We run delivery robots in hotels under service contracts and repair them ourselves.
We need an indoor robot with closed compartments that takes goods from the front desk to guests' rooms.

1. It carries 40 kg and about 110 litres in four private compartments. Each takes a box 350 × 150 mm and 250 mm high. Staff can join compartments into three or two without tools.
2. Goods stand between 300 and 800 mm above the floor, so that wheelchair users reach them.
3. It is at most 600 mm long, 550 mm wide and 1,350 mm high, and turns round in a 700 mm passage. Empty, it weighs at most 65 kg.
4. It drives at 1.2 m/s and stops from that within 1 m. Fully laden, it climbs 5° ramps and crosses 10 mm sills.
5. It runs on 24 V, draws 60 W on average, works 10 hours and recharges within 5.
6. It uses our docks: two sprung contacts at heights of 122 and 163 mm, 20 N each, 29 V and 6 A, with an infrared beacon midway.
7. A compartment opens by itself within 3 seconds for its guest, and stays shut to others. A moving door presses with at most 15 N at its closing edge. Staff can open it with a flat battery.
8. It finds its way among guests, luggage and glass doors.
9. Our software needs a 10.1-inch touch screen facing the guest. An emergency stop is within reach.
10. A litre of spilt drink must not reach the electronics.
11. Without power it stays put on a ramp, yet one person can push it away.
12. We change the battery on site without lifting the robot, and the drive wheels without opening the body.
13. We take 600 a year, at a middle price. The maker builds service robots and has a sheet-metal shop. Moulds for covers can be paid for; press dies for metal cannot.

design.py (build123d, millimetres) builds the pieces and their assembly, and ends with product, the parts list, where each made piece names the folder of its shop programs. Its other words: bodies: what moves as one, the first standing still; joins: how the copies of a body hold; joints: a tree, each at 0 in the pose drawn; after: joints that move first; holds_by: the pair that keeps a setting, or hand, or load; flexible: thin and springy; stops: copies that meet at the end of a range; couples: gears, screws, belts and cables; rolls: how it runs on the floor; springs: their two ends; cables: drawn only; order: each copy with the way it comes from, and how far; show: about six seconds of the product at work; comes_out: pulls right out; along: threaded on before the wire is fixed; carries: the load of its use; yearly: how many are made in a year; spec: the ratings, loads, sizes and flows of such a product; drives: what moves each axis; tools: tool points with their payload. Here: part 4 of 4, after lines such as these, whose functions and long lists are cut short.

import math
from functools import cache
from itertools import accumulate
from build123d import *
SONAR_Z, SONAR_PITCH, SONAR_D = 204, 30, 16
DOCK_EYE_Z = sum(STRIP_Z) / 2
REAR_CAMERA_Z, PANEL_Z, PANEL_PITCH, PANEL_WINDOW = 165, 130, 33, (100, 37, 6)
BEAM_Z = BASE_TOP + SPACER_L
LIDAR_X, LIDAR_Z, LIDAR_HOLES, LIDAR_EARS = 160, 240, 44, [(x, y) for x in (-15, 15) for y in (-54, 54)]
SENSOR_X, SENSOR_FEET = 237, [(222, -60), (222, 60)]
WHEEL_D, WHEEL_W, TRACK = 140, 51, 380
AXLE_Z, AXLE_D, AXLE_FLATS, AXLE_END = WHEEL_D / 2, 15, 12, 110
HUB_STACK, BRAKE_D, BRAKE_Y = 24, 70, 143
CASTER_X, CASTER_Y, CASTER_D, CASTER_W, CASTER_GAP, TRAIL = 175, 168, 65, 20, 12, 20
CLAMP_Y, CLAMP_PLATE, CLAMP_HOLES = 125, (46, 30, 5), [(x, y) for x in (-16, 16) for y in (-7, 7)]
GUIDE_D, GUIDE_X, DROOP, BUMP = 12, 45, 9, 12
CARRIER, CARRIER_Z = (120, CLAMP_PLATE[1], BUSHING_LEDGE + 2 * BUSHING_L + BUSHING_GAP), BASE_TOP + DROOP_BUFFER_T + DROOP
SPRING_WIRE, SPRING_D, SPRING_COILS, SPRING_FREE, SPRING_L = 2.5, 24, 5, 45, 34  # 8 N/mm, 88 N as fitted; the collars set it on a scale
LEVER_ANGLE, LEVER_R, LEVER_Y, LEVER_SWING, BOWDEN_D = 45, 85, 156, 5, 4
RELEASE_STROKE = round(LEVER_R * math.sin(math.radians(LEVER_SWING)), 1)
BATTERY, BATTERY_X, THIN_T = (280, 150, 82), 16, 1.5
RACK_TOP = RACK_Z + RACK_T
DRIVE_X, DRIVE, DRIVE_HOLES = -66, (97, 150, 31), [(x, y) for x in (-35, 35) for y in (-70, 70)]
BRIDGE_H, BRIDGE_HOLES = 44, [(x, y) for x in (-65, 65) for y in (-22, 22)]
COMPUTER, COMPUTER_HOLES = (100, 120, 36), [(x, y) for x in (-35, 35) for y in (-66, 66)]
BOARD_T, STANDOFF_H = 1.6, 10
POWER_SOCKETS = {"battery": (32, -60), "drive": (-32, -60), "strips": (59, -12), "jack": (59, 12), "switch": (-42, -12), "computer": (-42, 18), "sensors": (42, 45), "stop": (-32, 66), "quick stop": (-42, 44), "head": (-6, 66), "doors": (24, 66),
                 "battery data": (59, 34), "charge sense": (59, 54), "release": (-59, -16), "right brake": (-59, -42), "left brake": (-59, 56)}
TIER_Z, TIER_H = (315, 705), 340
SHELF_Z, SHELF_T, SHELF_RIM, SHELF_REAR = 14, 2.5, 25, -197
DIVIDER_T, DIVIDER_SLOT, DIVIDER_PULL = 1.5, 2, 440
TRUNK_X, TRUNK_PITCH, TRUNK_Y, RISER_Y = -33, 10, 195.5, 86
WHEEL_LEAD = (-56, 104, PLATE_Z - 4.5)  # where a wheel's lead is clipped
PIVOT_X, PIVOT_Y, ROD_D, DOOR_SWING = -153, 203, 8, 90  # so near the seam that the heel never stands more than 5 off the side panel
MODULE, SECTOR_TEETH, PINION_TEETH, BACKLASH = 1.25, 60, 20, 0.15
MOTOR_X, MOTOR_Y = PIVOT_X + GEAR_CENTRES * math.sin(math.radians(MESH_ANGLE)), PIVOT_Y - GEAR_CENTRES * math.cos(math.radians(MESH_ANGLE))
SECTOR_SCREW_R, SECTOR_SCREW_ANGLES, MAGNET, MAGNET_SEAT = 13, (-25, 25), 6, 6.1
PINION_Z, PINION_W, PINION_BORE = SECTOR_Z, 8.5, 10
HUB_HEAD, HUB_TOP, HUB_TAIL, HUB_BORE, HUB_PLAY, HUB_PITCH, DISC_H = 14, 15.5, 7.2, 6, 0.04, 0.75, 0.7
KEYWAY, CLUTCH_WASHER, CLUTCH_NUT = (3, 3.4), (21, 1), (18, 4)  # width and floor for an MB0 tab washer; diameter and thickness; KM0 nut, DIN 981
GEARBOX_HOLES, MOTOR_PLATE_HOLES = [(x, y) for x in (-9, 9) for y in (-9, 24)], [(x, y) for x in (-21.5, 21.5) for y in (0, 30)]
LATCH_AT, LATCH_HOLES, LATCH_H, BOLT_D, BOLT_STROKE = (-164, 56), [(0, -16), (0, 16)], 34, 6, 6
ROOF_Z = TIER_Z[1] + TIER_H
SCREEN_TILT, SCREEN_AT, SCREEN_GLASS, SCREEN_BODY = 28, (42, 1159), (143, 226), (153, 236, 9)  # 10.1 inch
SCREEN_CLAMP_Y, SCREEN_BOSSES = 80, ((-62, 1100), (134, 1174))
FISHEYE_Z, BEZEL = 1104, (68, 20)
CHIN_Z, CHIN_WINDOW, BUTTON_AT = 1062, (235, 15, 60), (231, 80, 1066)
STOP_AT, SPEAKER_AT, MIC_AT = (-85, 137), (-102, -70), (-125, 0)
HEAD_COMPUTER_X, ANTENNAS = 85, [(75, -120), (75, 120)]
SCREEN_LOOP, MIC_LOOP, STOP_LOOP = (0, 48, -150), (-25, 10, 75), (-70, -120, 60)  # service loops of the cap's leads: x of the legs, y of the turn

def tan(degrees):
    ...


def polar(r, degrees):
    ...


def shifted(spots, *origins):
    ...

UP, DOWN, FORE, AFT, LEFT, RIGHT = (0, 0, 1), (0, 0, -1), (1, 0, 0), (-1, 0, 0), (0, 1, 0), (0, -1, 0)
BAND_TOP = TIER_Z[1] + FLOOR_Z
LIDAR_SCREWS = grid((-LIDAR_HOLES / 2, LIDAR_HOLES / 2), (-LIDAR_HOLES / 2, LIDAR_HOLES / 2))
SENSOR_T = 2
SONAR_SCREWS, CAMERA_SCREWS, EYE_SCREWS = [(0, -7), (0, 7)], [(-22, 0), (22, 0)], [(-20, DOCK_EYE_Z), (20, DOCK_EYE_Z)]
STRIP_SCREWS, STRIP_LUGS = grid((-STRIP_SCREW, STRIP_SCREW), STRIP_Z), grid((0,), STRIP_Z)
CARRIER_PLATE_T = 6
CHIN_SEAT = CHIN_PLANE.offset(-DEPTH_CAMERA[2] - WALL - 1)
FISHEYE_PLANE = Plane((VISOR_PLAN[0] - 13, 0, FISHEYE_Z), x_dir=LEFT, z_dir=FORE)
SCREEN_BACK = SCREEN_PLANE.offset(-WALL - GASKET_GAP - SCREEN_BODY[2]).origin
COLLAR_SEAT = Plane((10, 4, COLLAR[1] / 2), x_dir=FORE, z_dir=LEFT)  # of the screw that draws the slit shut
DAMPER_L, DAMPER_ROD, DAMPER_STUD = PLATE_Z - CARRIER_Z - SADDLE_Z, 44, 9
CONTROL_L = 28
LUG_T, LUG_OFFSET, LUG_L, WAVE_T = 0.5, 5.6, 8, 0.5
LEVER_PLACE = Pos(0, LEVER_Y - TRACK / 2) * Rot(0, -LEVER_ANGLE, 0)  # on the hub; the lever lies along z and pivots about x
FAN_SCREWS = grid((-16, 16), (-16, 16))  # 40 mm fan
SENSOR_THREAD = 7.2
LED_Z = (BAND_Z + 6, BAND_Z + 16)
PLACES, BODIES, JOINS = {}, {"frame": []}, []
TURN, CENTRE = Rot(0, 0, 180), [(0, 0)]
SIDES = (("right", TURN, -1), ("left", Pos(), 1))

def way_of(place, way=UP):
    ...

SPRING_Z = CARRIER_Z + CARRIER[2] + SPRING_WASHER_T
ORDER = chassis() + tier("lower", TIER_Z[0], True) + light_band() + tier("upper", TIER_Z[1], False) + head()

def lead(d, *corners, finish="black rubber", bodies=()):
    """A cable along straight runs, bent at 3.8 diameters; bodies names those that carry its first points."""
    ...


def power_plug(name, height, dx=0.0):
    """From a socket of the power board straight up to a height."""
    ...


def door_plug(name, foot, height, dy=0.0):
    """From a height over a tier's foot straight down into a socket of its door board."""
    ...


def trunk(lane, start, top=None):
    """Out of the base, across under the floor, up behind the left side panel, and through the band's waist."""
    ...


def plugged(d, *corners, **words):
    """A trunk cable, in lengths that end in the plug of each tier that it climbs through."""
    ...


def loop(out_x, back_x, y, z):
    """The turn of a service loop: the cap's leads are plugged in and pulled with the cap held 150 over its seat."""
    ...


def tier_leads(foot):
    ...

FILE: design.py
def harness():
    red, blue, yellow = "#b02018 rubber", "#2050b0 rubber", "#d8b020 rubber"
    face, pc_front, pc_rear, pc_side = SENSOR_X - SENSOR_T - 8, DRIVE_X + COMPUTER[0] / 2, DRIVE_X - COMPUTER[0] / 2, COMPUTER[1] / 2
    head_front, head_rear, head_top, drive_side = HEAD_COMPUTER_X + COMPUTER[0] / 2, HEAD_COMPUTER_X - COMPUTER[0] / 2, ROOF_Z + COMPUTER[2], DRIVE_HOLES[-1][1] - 6
    upper_lane, (lug_minus, lug_plus) = TRUNK_X - 2.5 * TRUNK_PITCH, shifted([(LUG_OFFSET, 0)], *STRIP_LUGS)
    lug_end, pack = SENSOR_X + CARRIER_PLATE_T - LUG_L, BATTERY_X + BATTERY[0] / 2
    cables = [
        lead(7, (pack, -60, 85), (190, -60, 85), (190, -60, 215), *power_plug("battery", 215)[::-1], finish=red),
        lead(3, (pack, 60, 85), (176, 60, 85), (176, POWER_SOCKETS["battery data"][1], 186), *power_plug("battery data", 186)[::-1], finish=blue),
        lead(3, *power_plug("charge sense", 198), (100, 54, 198), (10, 34, 198), (pc_front, 34, 198)),
        lead(3, (22 - SENSOR_X, -1, PANEL_Z + 5.4), (-203, -16, 240), *power_plug("release", 240)[::-1], finish=yellow),
        lead(7, *power_plug("drive", 200), (15, -112, 200), (-40, -112, 162), (-40, -drive_side, 162), finish=red),
        lead(3, *power_plug("quick stop", 185), (15, 84, 185), (-60, 84, 185), (-60, 84, 160), (-60, drive_side, 160), finish=yellow),
        lead(4, (DRIVE_X, -drive_side, 168), (DRIVE_X, -86, 168), (DRIVE_X, -86, 208), (DRIVE_X, -pc_side, 208)),
        lead(5, *power_plug("computer", 208), (pc_front, POWER_SOCKETS["computer"][1], 208)),
        lead(3, *power_plug("strips", 190, -2), (203, lug_plus[0], 190), (203, *lug_plus), (lug_end, *lug_plus), finish=red),
        lead(3, *power_plug("strips", 182, 2), (210, lug_minus[0], 182), (210, *lug_minus), (lug_end, *lug_minus)),
        lead(4, (25 - SENSOR_X, -PANEL_PITCH, PANEL_Z), (-195, -PANEL_PITCH, PANEL_Z), (-195, -PANEL_PITCH, 236), (60, -PANEL_PITCH, 236), *power_plug("jack", 205)[::-1]),
        lead(4, (17 - SENSOR_X, PANEL_PITCH, PANEL_Z), (-198, PANEL_PITCH, PANEL_Z), (-198, PANEL_PITCH, 236), (15, PANEL_PITCH, 236), *power_plug("switch", 222)[::-1], finish=red),
        lead(4, (LIDAR_X - 38, 0, 248), (95, 0, 248), (60, 3, 218), (pc_front, 3, 218)),
        lead(3, (-12, 0, 248), (DRIVE_X + 26, 0, 248), (DRIVE_X + 26, 0, RACK_TOP + BRIDGE_H + COMPUTER[2])),
        lead(4, (-SENSOR_X, 0, REAR_CAMERA_Z), (-170, 0, REAR_CAMERA_Z), (-170, 0, 208), (pc_rear, 0, 208), finish=blue),
        lead(3, *power_plug("sensors", SONAR_Z), (190, 12, SONAR_Z), (face, 12, SONAR_Z)),
        lead(3, (face, -12, SONAR_Z), (213, -12, SONAR_Z), (213, -12, DOCK_EYE_Z), (face, -12, DOCK_EYE_Z)),
        lead(3, (pc_rear, -45, SONAR_Z), (-150, -45, SONAR_Z), (-190, -80, SONAR_Z), (-face, -80, SONAR_Z)),
        *[lead(3, (-face, a, SONAR_Z), (-213, a, SONAR_Z), (-213, b, SONAR_Z), (-face, b, SONAR_Z)) for a, b in ((-60, -10), (10, 60))],
        *plugged(5, (TRUNK_X - 1.5 * TRUNK_PITCH, pc_side, 208), *trunk(-1.5, 208, 1096), (0, 120, 1096), (45, 45, 1116), (45, 45, head_top), finish=blue),
        *plugged(5, *power_plug("doors", 208), (45, 78, 208), (10, RISER_Y, 208), *trunk(-0.5, 208), *door_plug("bus in", TIER_Z[0], BAND_TOP - 7 - TIER_Z[0])),
        *plugged(5, *power_plug("head", 220), (40, RISER_Y, 220), *trunk(0.5, 220, 1069), (55, 100, 1069), (55, pc_side, 1069), finish=red),
        *plugged(4, *power_plug("stop", 232), (20, RISER_Y, 232), *trunk(1.5, 232, 1078), (TRUNK_X + 1.5 * TRUNK_PITCH, STOP_AT[1], 1078),
                 (STOP_LOOP[0], 110, 1078), *loop(*STOP_LOOP, 1078), (STOP_LOOP[1], STOP_AT[1], 1078), (STOP_AT[0] - 10, STOP_AT[1], 1078), finish=yellow),
        *plugged(5, *door_plug("bus out", TIER_Z[0], 375)[::-1], (upper_lane, 130, 690), (upper_lane, TRUNK_Y, 690), (upper_lane, TRUNK_Y, 1087), *door_plug("bus in", TIER_Z[1], 1087 - TIER_Z[1])),
        lead(3, (TRUNK_X + 43, 187.5, sum(LED_Z) / 2), (-8, 191, sum(LED_Z) / 2), (-8, 191, 696), *door_plug("light", TIER_Z[0], 696 - TIER_Z[0])),
        lead(5, (SCREEN_BACK.X, -40, SCREEN_BACK.Z), (SCREEN_BACK.X + 20 * tan(SCREEN_TILT), -40, SCREEN_BACK.Z - 20), (SCREEN_BACK.X + 20 * tan(SCREEN_TILT), -40, 1096),
             (SCREEN_LOOP[0], -100, 1088), *loop(*SCREEN_LOOP, 1069), (SCREEN_LOOP[1], -pc_side, 1069)),
        lead(4, tuple(FISHEYE_PLANE.origin), (170, 0, FISHEYE_Z), (170, 0, 1070), (head_front, 0, 1070)),
        lead(4, tuple(CHIN_SEAT.origin), tuple(CHIN_SEAT.offset(-26).origin), (182, 30, 1088), (160, 30, 1064), (head_front, 30, 1064), finish=blue),
        lead(3, (*BUTTON_AT[:2], BUTTON_AT[2] + 20), (*BUTTON_AT[:2], 1100), (160, 48, 1100), (160, 48, 1066), (head_front, 48, 1066)),
        lead(3, (SPEAKER_AT[0] + 18, SPEAKER_AT[1], 1075), (-10, SPEAKER_AT[1], 1075), (15, -45, 1075), (head_rear, -45, 1075)),
        lead(3, (*MIC_AT, SCREEN_BOSSES[0][1] - 2), (*MIC_AT, 1085), (MIC_LOOP[0], 0, 1085), *loop(*MIC_LOOP, 1072), (MIC_LOOP[1], 0, 1072), (head_rear, 0, 1072)),
        lead(2, (HEAD_COMPUTER_X, 20, head_top + 8.7), (HEAD_COMPUTER_X, 38, head_top + 8.7), (HEAD_COMPUTER_X, 38, head_top), finish=red),
        *[lead(2, (x, y - math.copysign(6, y), ROOF_Z + 8), (x, math.copysign(pc_side, y), ROOF_Z + 8)) for x, y in ANTENNAS],
        *tier_leads(TIER_Z[0]), *tier_leads(TIER_Z[1])]
    _, clip_y, clip_z = WHEEL_LEAD
    for side, _, way in SIDES:  # the leads of each wheel and its brake, and the Bowden cable, lie in free bows for the wheel's travel
        rides, (lever_x, lever_z) = [f"{side} carrier"] * 3, polar(LEVER_R, 90 + way * LEVER_ANGLE)
        cables.append(lead(6, (0, way * AXLE_END, AXLE_Z), (0, way * 86, AXLE_Z), (0, way * 86, 150), (40, way * 105, 200), (-10, way * clip_y, clip_z), (-105, way * clip_y, clip_z), (-105, way * clip_y, 162), (-105, way * drive_side, 162), bodies=rides))
        cables.append(lead(3, (0, way * (BRAKE_Y + 5), AXLE_Z + BRAKE_D / 2), (0, way * (BRAKE_Y + 5), 135), (-25, way * 154, 175), (22, way * 150, 214), (22, way * 125, 228), (22, way * 100, 228), *power_plug(f"{side} brake", 228)[::-1], finish=yellow, bodies=rides))
        cables.append(lead(BOWDEN_D, (lever_x, way * (LEVER_Y - 1.5), AXLE_Z + lever_z), (lever_x, way * 2.5, AXLE_Z + lever_z), (CONTROL_L - SENSOR_X, way * 2.5, PANEL_Z), bodies=[f"{side} brake lever", "frame", "frame", "release knob"]))
    return cables


# ================================================================ product
def made(material, finish, *names):
    return {name: {"folder": name.lower().replace(" ", "_"), "material": material, "finish": finish} for name in names}


def bought(what, finish, material, grams, threads=()):
    return {"bought": what, "finish": finish, "material": material, "grams": grams, **({"threads": list(threads)} if threads else {})}


def thread(d, pitch, spots, z0, z1, male=False):
    return [{"male": male, "d": d, "pitch": pitch, "from": [x, y, z0], "to": [x, y, z1]} for x, y in spots]


WHITE, DARK, BLACK = "#dfe1ee plastic", "#3a3936 plastic", "black plastic"
HUB = "servo hub motor 5.5 inch 24 V 150 W with 1024-line encoder and spring-applied brake 24 V 6 W, 3.5 N m, with hand release lever"
CASTER = "twin-wheel swivel caster 65 mm, 40 kg"
GEARMOTOR = "worm gearbox motor 24 V 10 W 150:1 with Hall encoder"
LATCH = "spring-return solenoid bolt 24 V 6 W, 6 mm stroke, with hooded hand release and bolt-position switch"
DAMPER = "hydraulic damper 16 x 158, stroke 30, 3 N s/mm, M6 ends"
RELEASE = "ratchet-locking pull control M12 with twin Bowden cable and NC contact 24 V 3 A"
TIERS = list(zip(("lower", "upper"), TIER_Z))
DOORS = [(f"{tier_name} {side} door", z, way) for tier_name, z in TIERS for side, _, way in SIDES]
SWIVELS = [(f"{end} {side} caster", x, way * CASTER_Y) for end, x in (("rear", -CASTER_X), ("front", CASTER_X)) for side, _, way in SIDES]


def doors_at(foot):
    return [entry for entry in DOORS if entry[1] == foot]


def swing(angle, *doors):
    return {name: angle for name, _, _ in doors}


def swivel(angle, end):
    return {f"{end} {side} caster swivel": angle for side, _, _ in SIDES}


def lift(stroke, *doors):
    return {f"{name} latch": stroke for name, _, _ in doors}


product = {
    "name": "Hotel delivery robot",
    "yearly": 600,
    "pieces": {
        **made("ABS", WHITE, "Front skirt", "Rear skirt", "Seam cover", "Side panel", "Front cover", "Door leaf"),
        **made("ABS", "#f3eeea plastic", "Cap"),
        **made("ABS", DARK, "Under tray", "Band carrier", "Visor"),
        **made("ABS", "#77786f plastic", "Slot cover", "Shelf", "Ceiling dome"),
        **made("PC", "#f2fff6 plastic", "Diffuser"),
        **made("acrylic", "#b9b3ae plastic", "Camera bezel"),
        **made("acetal (POM)", "white plastic", "Sector", "Contact carrier"),
        **made("foam", "black foam", "Battery pad", "Screen gasket"),
        **made("mild steel S235", "zinc steel", "Base plate", "Caster beam", "Caster bracket", "Clamp plate"),
        **made("structural steel S355", "zinc steel", "Floor deck", "Front sensor bracket", "Rear sensor bracket"),
        **made("steel DC01", "zinc steel", "Skirt bracket", "Battery tray", "Battery strap"),
        **made("free-cutting steel 11SMnPb30", "blackened steel", "Slot post"),
        "Clutch hub": {**made("free-cutting steel 11SMnPb30", "blackened steel", "Clutch hub")["Clutch hub"], "threads": thread(PINION_BORE, HUB_PITCH, CENTRE, 0, -HUB_TAIL, True)},
        **made("hardened shaft steel", "steel", "Guide post"),
        **made("spring steel", "blackened steel", "Wheel spring"),
        **made("stainless steel 303", "stainless steel", "Hinge rod"),
        **made("stainless spring steel 301", "stainless steel", "Clutch washer"),
        **made("aluminium 5052-H32", "aluminium", "Top plate", "Lidar cradle", "Electronics rack", "Computer bridge", "Middle deck", "Ceiling deck", "Roof deck", "Liner", "Divider", "Gap plate", "Door frame", "Gear guard", "Sector cover", "Motor plate", "Camera bracket", "Screen clamp"),
        **made("aluminium 6061-T6", "aluminium", "Spacer", "Chassis post", "Wheel carrier", "Cheek"),
        **made("aluminium 6063-T6", "aluminium", "Upright"),
        **made("brass C360", "nickel", "Charging strip"),
        **made("brass C360", "brass", "Pinion"),
        **made("FR4", "green", "Power board", "Door board"),
        "Hub stator": bought(HUB, "steel", "steel", 1150),
        "Hub winding": bought(HUB, "copper", "copper", 120),
        "Hub encoder": bought(HUB, "green plastic", "FR4", 10),
        "Hub rotor": bought(HUB, "black paint", "aluminium", 830),
        "Hub magnets": bought(HUB, "steel", "steel", 200),
        "Hub brake": bought(HUB, "zinc steel", "steel", 420),
        "Brake lever": bought(HUB, "zinc steel", "steel", 33),
        "Brake disc": bought(HUB, "#4a4038 plastic", "bakelite", 15),
        "Hub tyre": bought(HUB, "#2c2a28 rubber", "rubber", 290),
        "Hub bearing": bought(HUB, "steel", "steel", 30),
        "Caster plate": bought(CASTER, "zinc steel", "steel", 170),
        "Caster fork": bought(CASTER, BLACK, "PA6-GF30", 90),
        "Caster hubs": bought(CASTER, "#8c8a70 plastic", "PA6", 85),
        "Caster tyre": bought(CASTER, "#1c1c1c rubber", "TPU", 35),
        "Ball bushing": bought("linear ball bushing LM12UU, 12 x 21 x 30", "steel", "steel", 40),
        "Bushing spacer": bought("spacer sleeve 14 x 20.5 x 12", "white plastic", "PA6", 2.5),
        "Hinge bush": bought("flanged polymer plain bearing 8 x 10 x 9, ISO 3547", "#44474a plastic", "PA6", 0.5),
        "Droop buffer": bought("polyurethane buffer ring 24 x 4 for a 12 mm rod, 90 Shore A", "#c8641e rubber", "TPU", 1.6),
        "Bump buffer": bought("polyurethane buffer sleeve 18 x 22 for a 12 mm rod, 90 Shore A", "#c8641e rubber", "TPU", 3.7),
        "Spring washer": {"bought": "ISO7089 M12"},
        "Spring collar": bought("slit clamping collar 12 x 28 x 11", "blackened steel", "steel", 38, [{"male": False, "d": 4, "pitch": 0.7, "from": list(COLLAR_SEAT.offset(-4.8).origin), "to": list(COLLAR_SEAT.offset(-14).origin)}]),
        "Damper tube": bought(DAMPER, "black paint", "steel", 85, thread(6, 1, CENTRE, DAMPER_L, DAMPER_L - 13)),
        "Damper rod": bought(DAMPER, "chrome", "steel", 29, thread(6, 1, CENTRE, 0, -DAMPER_STUD, True)),
        "Battery": bought("LiFePO4 battery pack 24 V 30 Ah with 30 A protection board, thermistor, fuel gauge on RS-485 and XT60 socket", "#1f62c4 plastic", "ABS", 6400),
        "Servo drive": bought("two-channel hub servo drive 24 V 2 x 15 A, CAN, with quick-stop input, brake contact and braking resistor", "black paint", "aluminium", 450),
        "Motion computer": bought("fanless motion computer 12 V 10 W", "dark grey paint", "aluminium", 520),
        "Inertial unit": bought("six-axis inertial unit 5 V", BLACK, "aluminium", 20),
        "Lidar": bought("360 degree lidar 5 V 2 W", BLACK, "PC", 190, thread(3, 0.5, LIDAR_SCREWS, 0, 7)),
        "Sonar pair": bought("ultrasonic sensor with two transducers 5 V, RS-485", BLACK, "ABS", 22, thread(3, 0.5, SONAR_SCREWS, 0, SENSOR_THREAD)),
        "Dock eye": bought("infrared docking receiver 5 V", "#3c3f66 plastic", "PC", 10, thread(3, 0.5, shifted(EYE_SCREWS, (0, -DOCK_EYE_Z)), 0, SENSOR_THREAD)),
        "Depth camera": bought("depth camera 5 V 1.5 W, USB", BLACK, "aluminium", 30, thread(3, 0.5, CAMERA_SCREWS, 0, SENSOR_THREAD)),
        "Fisheye camera": bought("215 degree fisheye camera 5 V, USB", BLACK, "ABS", 20, thread(3, 0.5, CAMERA_SCREWS, 0, SENSOR_THREAD)),
        "Power switch": {"bought": "SWITCH rocker"},
        "Charging socket": bought("latching XLR panel socket, 3 poles, 50 V 16 A, D size", "nickel", "zinc", 28),
        "Door motor": bought(GEARMOTOR, "zinc steel", "zinc", 165, thread(3, 0.5, GEARBOX_HOLES, 0, 7)),
        "Door motor shaft": bought(GEARMOTOR, "steel", "steel", 8),
        "End switch": bought("Hall proximity sensor 5 V", BLACK, "PA6", 3),
        "Magnet": {"bought": f"MAGNET {MAGNET}x{MAGNET}"},
        "Latch solenoid": bought(LATCH, "zinc steel", "steel", 55),
        "Latch bolt": bought(LATCH, "steel", "steel", 12),
        "Release seal": bought("self-adhesive sealing disc 30 x 0.3", BLACK, "PET", 0.3),
        "Disc spring": bought("disc spring 20 x 10.2 x 0.5, free height 1.15, DIN 2093", "blackened steel", "spring steel", 0.9),
        "Tab washer": bought("tab washer MB0, DIN 5406", "steel", "steel", 1.3),
        "Clutch nut": bought("slotted lock nut KM0, M10 x 0.75, DIN 981", "steel", "steel", 5, thread(PINION_BORE, HUB_PITCH, CENTRE, 0, CLUTCH_NUT[1])),
        "Grommet": bought("rubber grommet for a 16 mm hole in 3 mm sheet", "black rubber", "rubber", 1),
        "Deck edge trim": bought("rubber edge trim for 3 mm sheet, cut to length", "black rubber", "rubber", 2),
        "Riser edge trim": bought("rubber edge trim for 4 mm sheet, cut to length", "black rubber", "rubber", 2),
        "Trunk clip": bought("self-adhesive flat cable clip", BLACK, "PA6", 3),
        "Trunk plug": bought("keyed in-line plug and socket, 20 ways 5 A, on a self-adhesive mount", "white plastic", "PA6", 14),
        "Lead clip": bought("self-adhesive cable clip 6 mm", BLACK, "PA6", 1),
        "Ring terminal": bought("insulated ring terminal M3 for 1 mm2", "tin", "copper", 0.6),
        "Wave washer": {"bought": "DIN137 M3"},
        "Door buffer": {"bought": "FOOT 10x3"},
        "Keeper washer": bought("fender washer 4.3 x 15 x 1.2", "zinc steel", "steel", 1.5),
        "Light strip": {**bought("self-adhesive LED strip 24 V 4 W", "white plastic", "silicone", 35), "flexible": True},
        "Head computer": bought("Android computer 12 V 8 W with 4G, Wi-Fi and audio amplifier", "dark grey paint", "aluminium", 480, thread(3, 0.5, FAN_SCREWS, COMPUTER[2], COMPUTER[2] - 9)),
        "Fan": bought("fan 40 x 40 x 10, 12 V 0.6 W", BLACK, "PBT-GF30", 15),
        "Speaker": bought("boxed speaker 4 ohm 5 W", BLACK, "ABS", 70),
        "Speaker membrane": bought("self-adhesive waterproof acoustic membrane 38 x 56", "black fabric", "fabric", 0.3),
        "Microphones": bought("array of four microphones 5 V with foam gasket", BLACK, "ABS", 12),
        "Antenna": bought("adhesive-mount antenna for 4G and Wi-Fi", BLACK, "ABS", 12),
        "Screen": bought("touch screen 10.1 inch 12 V 4 W", "#101820 plastic", "glass", 480),
        "Stop button": bought("latching emergency stop button 22 mm, two NC contacts 24 V 3 A", "#c81e1e plastic", "PA6", 40, thread(22, 1, CENTRE, 0, -16, True)),
        "Stop button nut": bought("panel nut M22 x 1", BLACK, "PA6", 3, thread(22, 1, CENTRE, 0, 5)),
        "Wake button": bought("push button 12 mm 24 V 1 A", "#55534f plastic", "PA6", 6, thread(12, 0.75, CENTRE, 0, -12, True)),
        "Release control": bought(RELEASE, "nickel", "brass", 20, thread(12, 0.75, CENTRE, 0, -12, True)),
        "Release knob": bought(RELEASE, "#d8b020 plastic", "PA6", 10),
        "Button nut": bought("panel nut M12 x 0.75", "nickel", "brass", 1.5, thread(12, 0.75, CENTRE, 0, 3)),
        "Slot nut": bought("T-slot nut M4 for slot 6, with spring ball", "zinc steel", "steel", 3, [{"male": False, "d": 4, "pitch": 0.7, "from": [9.2, 0, 0], "to": [5, 0, 0]}]),
        "Standoff": {"bought": f"STANDOFF M3x{STANDOFF_H}"},
        "Tapping screw": {"bought": "TAPPING 3.5x13"},
        "Short tapping screw": {"bought": "TAPPING 3.5x9.5"},
        "Security screw": bought("tamper-proof button head screw M6 x 14, five-lobe socket with pin", "blackened steel", "steel", 4, thread(6, 1, CENTRE, 0, -14, True)),
        "Stud M4x12": {"bought": "STUD M4x12"},
        "Countersunk screw M3x8": {"bought": "ISO10642 M3x8"},
        "Set screw M3x4": {"bought": "ISO4026 M3x4"},
        **{name: {"bought": name.replace(kind, standard)} for kind, standard in (("Screw M", "ISO7380 M"), ("Cap screw", "ISO4762"), ("Clinch nut", "CLINCH"), ("Lock nut", "ISO10511")) for name in PLACES if name.startswith(kind)},
    },
    "bodies": BODIES,
    "joins": JOINS,
    "joints": [
        *[{"name": f"{side} suspension", "type": "slide", "on": "frame", "moves": f"{side} carrier", "at": [0, way * CLAMP_Y, CARRIER_Z + CARRIER[2] / 2], "axis": [0, 0, 1], "range": [-DROOP, BUMP]} for side, _, way in SIDES],
        {"name": "brake release", "type": "slide", "on": "frame", "moves": "release knob", "at": [-SENSOR_X, 0, PANEL_Z], "axis": [-1, 0, 0], "range": [0, RELEASE_STROKE], "holds_by": ["Release knob-1", "Release control-1"]},
        *[{"name": f"{side} brake lever", "type": "hinge", "on": f"{side} carrier", "moves": f"{side} brake lever", "at": [0, way * LEVER_Y, AXLE_Z], "axis": way_of(turn * LEVER_PLACE, FORE), "range": [0, LEVER_SWING]} for side, turn, way in SIDES],
        *[{"name": f"{side} wheel", "type": "hinge", "on": f"{side} carrier", "moves": f"{side} wheel", "at": [0, way * TRACK / 2, AXLE_Z], "axis": [0, 1, 0]} for side, _, way in SIDES],
        *[{"name": f"{name} swivel", "type": "hinge", "on": "frame", "moves": f"{name} fork", "at": [x, y, BEAM_Z - 14], "axis": [0, 0, 1]} for name, x, y in SWIVELS],
        *[{"name": f"{name} wheel", "type": "hinge", "on": f"{name} fork", "moves": f"{name} wheel", "at": [x - math.copysign(TRAIL, x), y, CASTER_D / 2], "axis": [0, 1, 0]} for name, x, y in SWIVELS],
        *[{"name": name, "type": "hinge", "on": "frame", "moves": name, "at": [PIVOT_X, way * PIVOT_Y, z + TIER_H / 2], "axis": [0, 0, -way], "range": [0, DOOR_SWING], "after": {f"{name} latch": BOLT_STROKE}} for name, z, way in DOORS],
        *[{"name": f"{name} latch", "type": "slide", "on": "frame", "moves": f"{name} latch", "at": [LATCH_AT[0], way * LATCH_AT[1], z + TIER_H + LATCH_H / 2], "axis": [0, 0, 1], "range": [0, BOLT_STROKE]} for name, z, way in DOORS],
        *[{"name": f"{name} pinion", "type": "hinge", "on": "frame", "moves": f"{name} pinion", "at": [MOTOR_X, way * MOTOR_Y, z + TIER_H + 10], "axis": [0, 0, -way]} for name, z, way in DOORS],
        *[{"name": f"{name} divider", "type": "slide", "on": "frame", "moves": f"{name} divider", "at": [0, 0, z + TIER_H / 2], "axis": [-1, 0, 0], "range": [0, DIVIDER_PULL], "comes_out": True,
           "after": {**lift(BOLT_STROKE, *doors_at(z)), **swing(DOOR_SWING, *doors_at(z))}} for name, z in TIERS],
    ],
    "springs": [{"copy": f"Wheel spring-{k}", "from": ["frame", [x, y, SPRING_Z + SPRING_L]], "to": [f"{SIDES[y > 0][0]} carrier", [x, y, SPRING_Z]]} for k, (x, y, _) in enumerate((place.position for place in PLACES["Wheel spring"]), 1)],
    "stops": [{"joint": f"{side} suspension", "at": -DROOP, "between": [f"Wheel carrier-{k}", f"Droop buffer-{2 * k}"]} for k, (side, _, _) in enumerate(SIDES, 1)]
    + [{"joint": f"{side} suspension", "at": BUMP, "between": [f"Spring washer-{2 * k}", f"Bump buffer-{2 * k}"]} for k, (side, _, _) in enumerate(SIDES, 1)]
    + [{"joint": name, "at": DOOR_SWING, "between": [f"Cap screw M4x6-{k}", "Ceiling deck-1" if z == TIER_Z[0] else "Roof deck-1"]} for k, (name, z, _) in enumerate(DOORS, 1)]
    + [{"joint": f"{name} divider", "at": 0, "between": [f"Divider-{k}", f"Gear guard-{k}"]} for k, (name, _) in enumerate(TIERS, 1)],
    "couples": [{"follows": f"{name} pinion", "drive": name, "ratio": -SECTOR_TEETH / PINION_TEETH, "between": [f"Pinion-{k}", f"Sector-{k}"]} for k, (name, _, _) in enumerate(DOORS, 1)]
    + [{"follows": f"{side} brake lever", "drive": "brake release", "ratio": LEVER_SWING / RELEASE_STROKE, "cable": True} for side, _, _ in SIDES],
    "drives": [
        # The peak is for climbing a step. Every stop, the stop button's too, is a speed ramp of 0.8 m/s2: 0.9 m from 1.2 m/s with any load.
        # With 20 kg in the upper tier the rear casters stay down to 1.5 m/s2, or to 1.0 if the load lies 100 forward. On a slope it runs at 0.5 m/s and stops at 0.3 m/s2.
        # A brake closes at rest and holds 3.5, where 100 kg on 5 degrees need 3; a stronger one would pitch the body if the power failed at speed.
        *[{"joint": f"{side} wheel", "by": [f"Hub stator-{k}", f"Hub rotor-{k}"], "rated": 6.5, "peak": 12, "speed": 985, "brake": True} for k, (side, _, _) in enumerate(SIDES, 1)],  # 1.2 m/s
        *[{"joint": name, "by": [f"Door motor-{k}", f"Door motor shaft-{k}"], "rated": 1.5, "peak": 2, "speed": 45, "brake": True} for k, (name, _, _) in enumerate(DOORS, 1)],
        *[{"joint": f"{name} latch", "by": [f"Latch solenoid-{k}", f"Latch bolt-{k}"], "rated": 4, "peak": 8, "speed": 120, "brake": False} for k, (name, _, _) in enumerate(DOORS, 1)],
    ],
    "rolls": {"along": [1, 0, 0], "wheels": [*[[f"{side} wheel", f"Hub tyre-{k}"] for k, (side, _, _) in enumerate(SIDES, 1)], *[[f"{name} wheel", f"Caster tyre-{2 * k + 1}"] for k, (name, _, _) in enumerate(SWIVELS)]]},
    "tools": [{"on": f"Shelf-{k}", "at": [0, 0, z + SHELF_Z], "payload_kg": 20} for k, z in enumerate(TIER_Z, 1)],
    "carries": [{"on": [f"Shelf-{k}"], "newtons": 200} for k in (1, 2)],

    # Rails, all from the 24 V 30 Ah battery (768 Wh) through the power board:
    #   drive, 24 V 21 A at the hubs' peak: fuse F1 and relay K1 to the servo drive; its two channels feed the hubs, whose leads also carry their encoders.
    #     Braking current goes back to the battery, past an open K1 through a diode; from 31 V the drive's resistor takes it, and a suppressor clips spikes.
    #   brakes, 24 V 0.5 A: from behind K1 through F4 and the drive's brake contact, so they close at rest, after the stop button and without power.
    #     The release knob lifts them by cable, with or without power, and its contact drops K1 while it is pulled.
    #   doors, 24 V 2.8 A: from behind K1 through F4, with RS-485, up the trunk to both door boards. Each has two H-bridges for its gearmotors,
    #     two switches for its latches, and inputs for two encoders, four end switches and two bolt switches; the lower one also switches the light strip.
    #   logic, 24 V 2.5 A: fuse F2 and the power switch to the three converters, and through the stop button's first contact to K1's coil.
    #     The second contact opens the drive's quick-stop input: the motors brake, and two seconds later K1 cuts wheels and doors and drops the brakes.
    #   12 V 1.5 A: motion computer (CAN to the servo drive; lidar, inertial unit, rear camera and rear sonars on its ports).
    #   12 V 2 A, up the trunk: head computer (screen, two cameras, microphones, speaker, fan, antennas, wake button). A network cable joins the computers.
    #   5 V 0.3 A, with RS-485: front sonar pair and dock eye.
    #   charge, 29 V 6 A: dock strips or the 16 A socket, each through two diodes, then fuse F3 of 10 A. A divider on each tells the motion computer that it has contact,
    #     and the battery reports charge, current and temperature on RS-485.
    # No two sockets of the power board take the same plug, but those of the two brakes.
    # The mean draw is 60 W: 40 for electronics and light, and for half the time 28 for the wheels and 12 for the brakes.
    "cables": harness(),
    "order": ORDER,
    "show": [
        {"move": {"roll": -80, **swivel(180, "front")}, "seconds": 0.6},
        {"move": {"roll": -700}, "seconds": 1.2},
        {"move": lift(BOLT_STROKE, *DOORS), "seconds": 0.2},
        {"move": swing(DOOR_SWING, *doors_at(TIER_Z[1])), "seconds": 1.2},
        {"move": swing(DOOR_SWING, *doors_at(TIER_Z[0])), "seconds": 1.2},
        {"move": swing(0, *DOORS), "seconds": 1.2},
        {"move": lift(0, *DOORS), "seconds": 0.2},
        {"move": {"roll": -620, **swivel(0, "front"), **swivel(180, "rear")}, "seconds": 0.6},
        {"move": {"roll": 0}, "seconds": 1.2},
    ],
    "spec": {"size": [520, 480, 1200], "grams": 60000, "volts": 24, "watts": 60, "run_hours": 10},
}
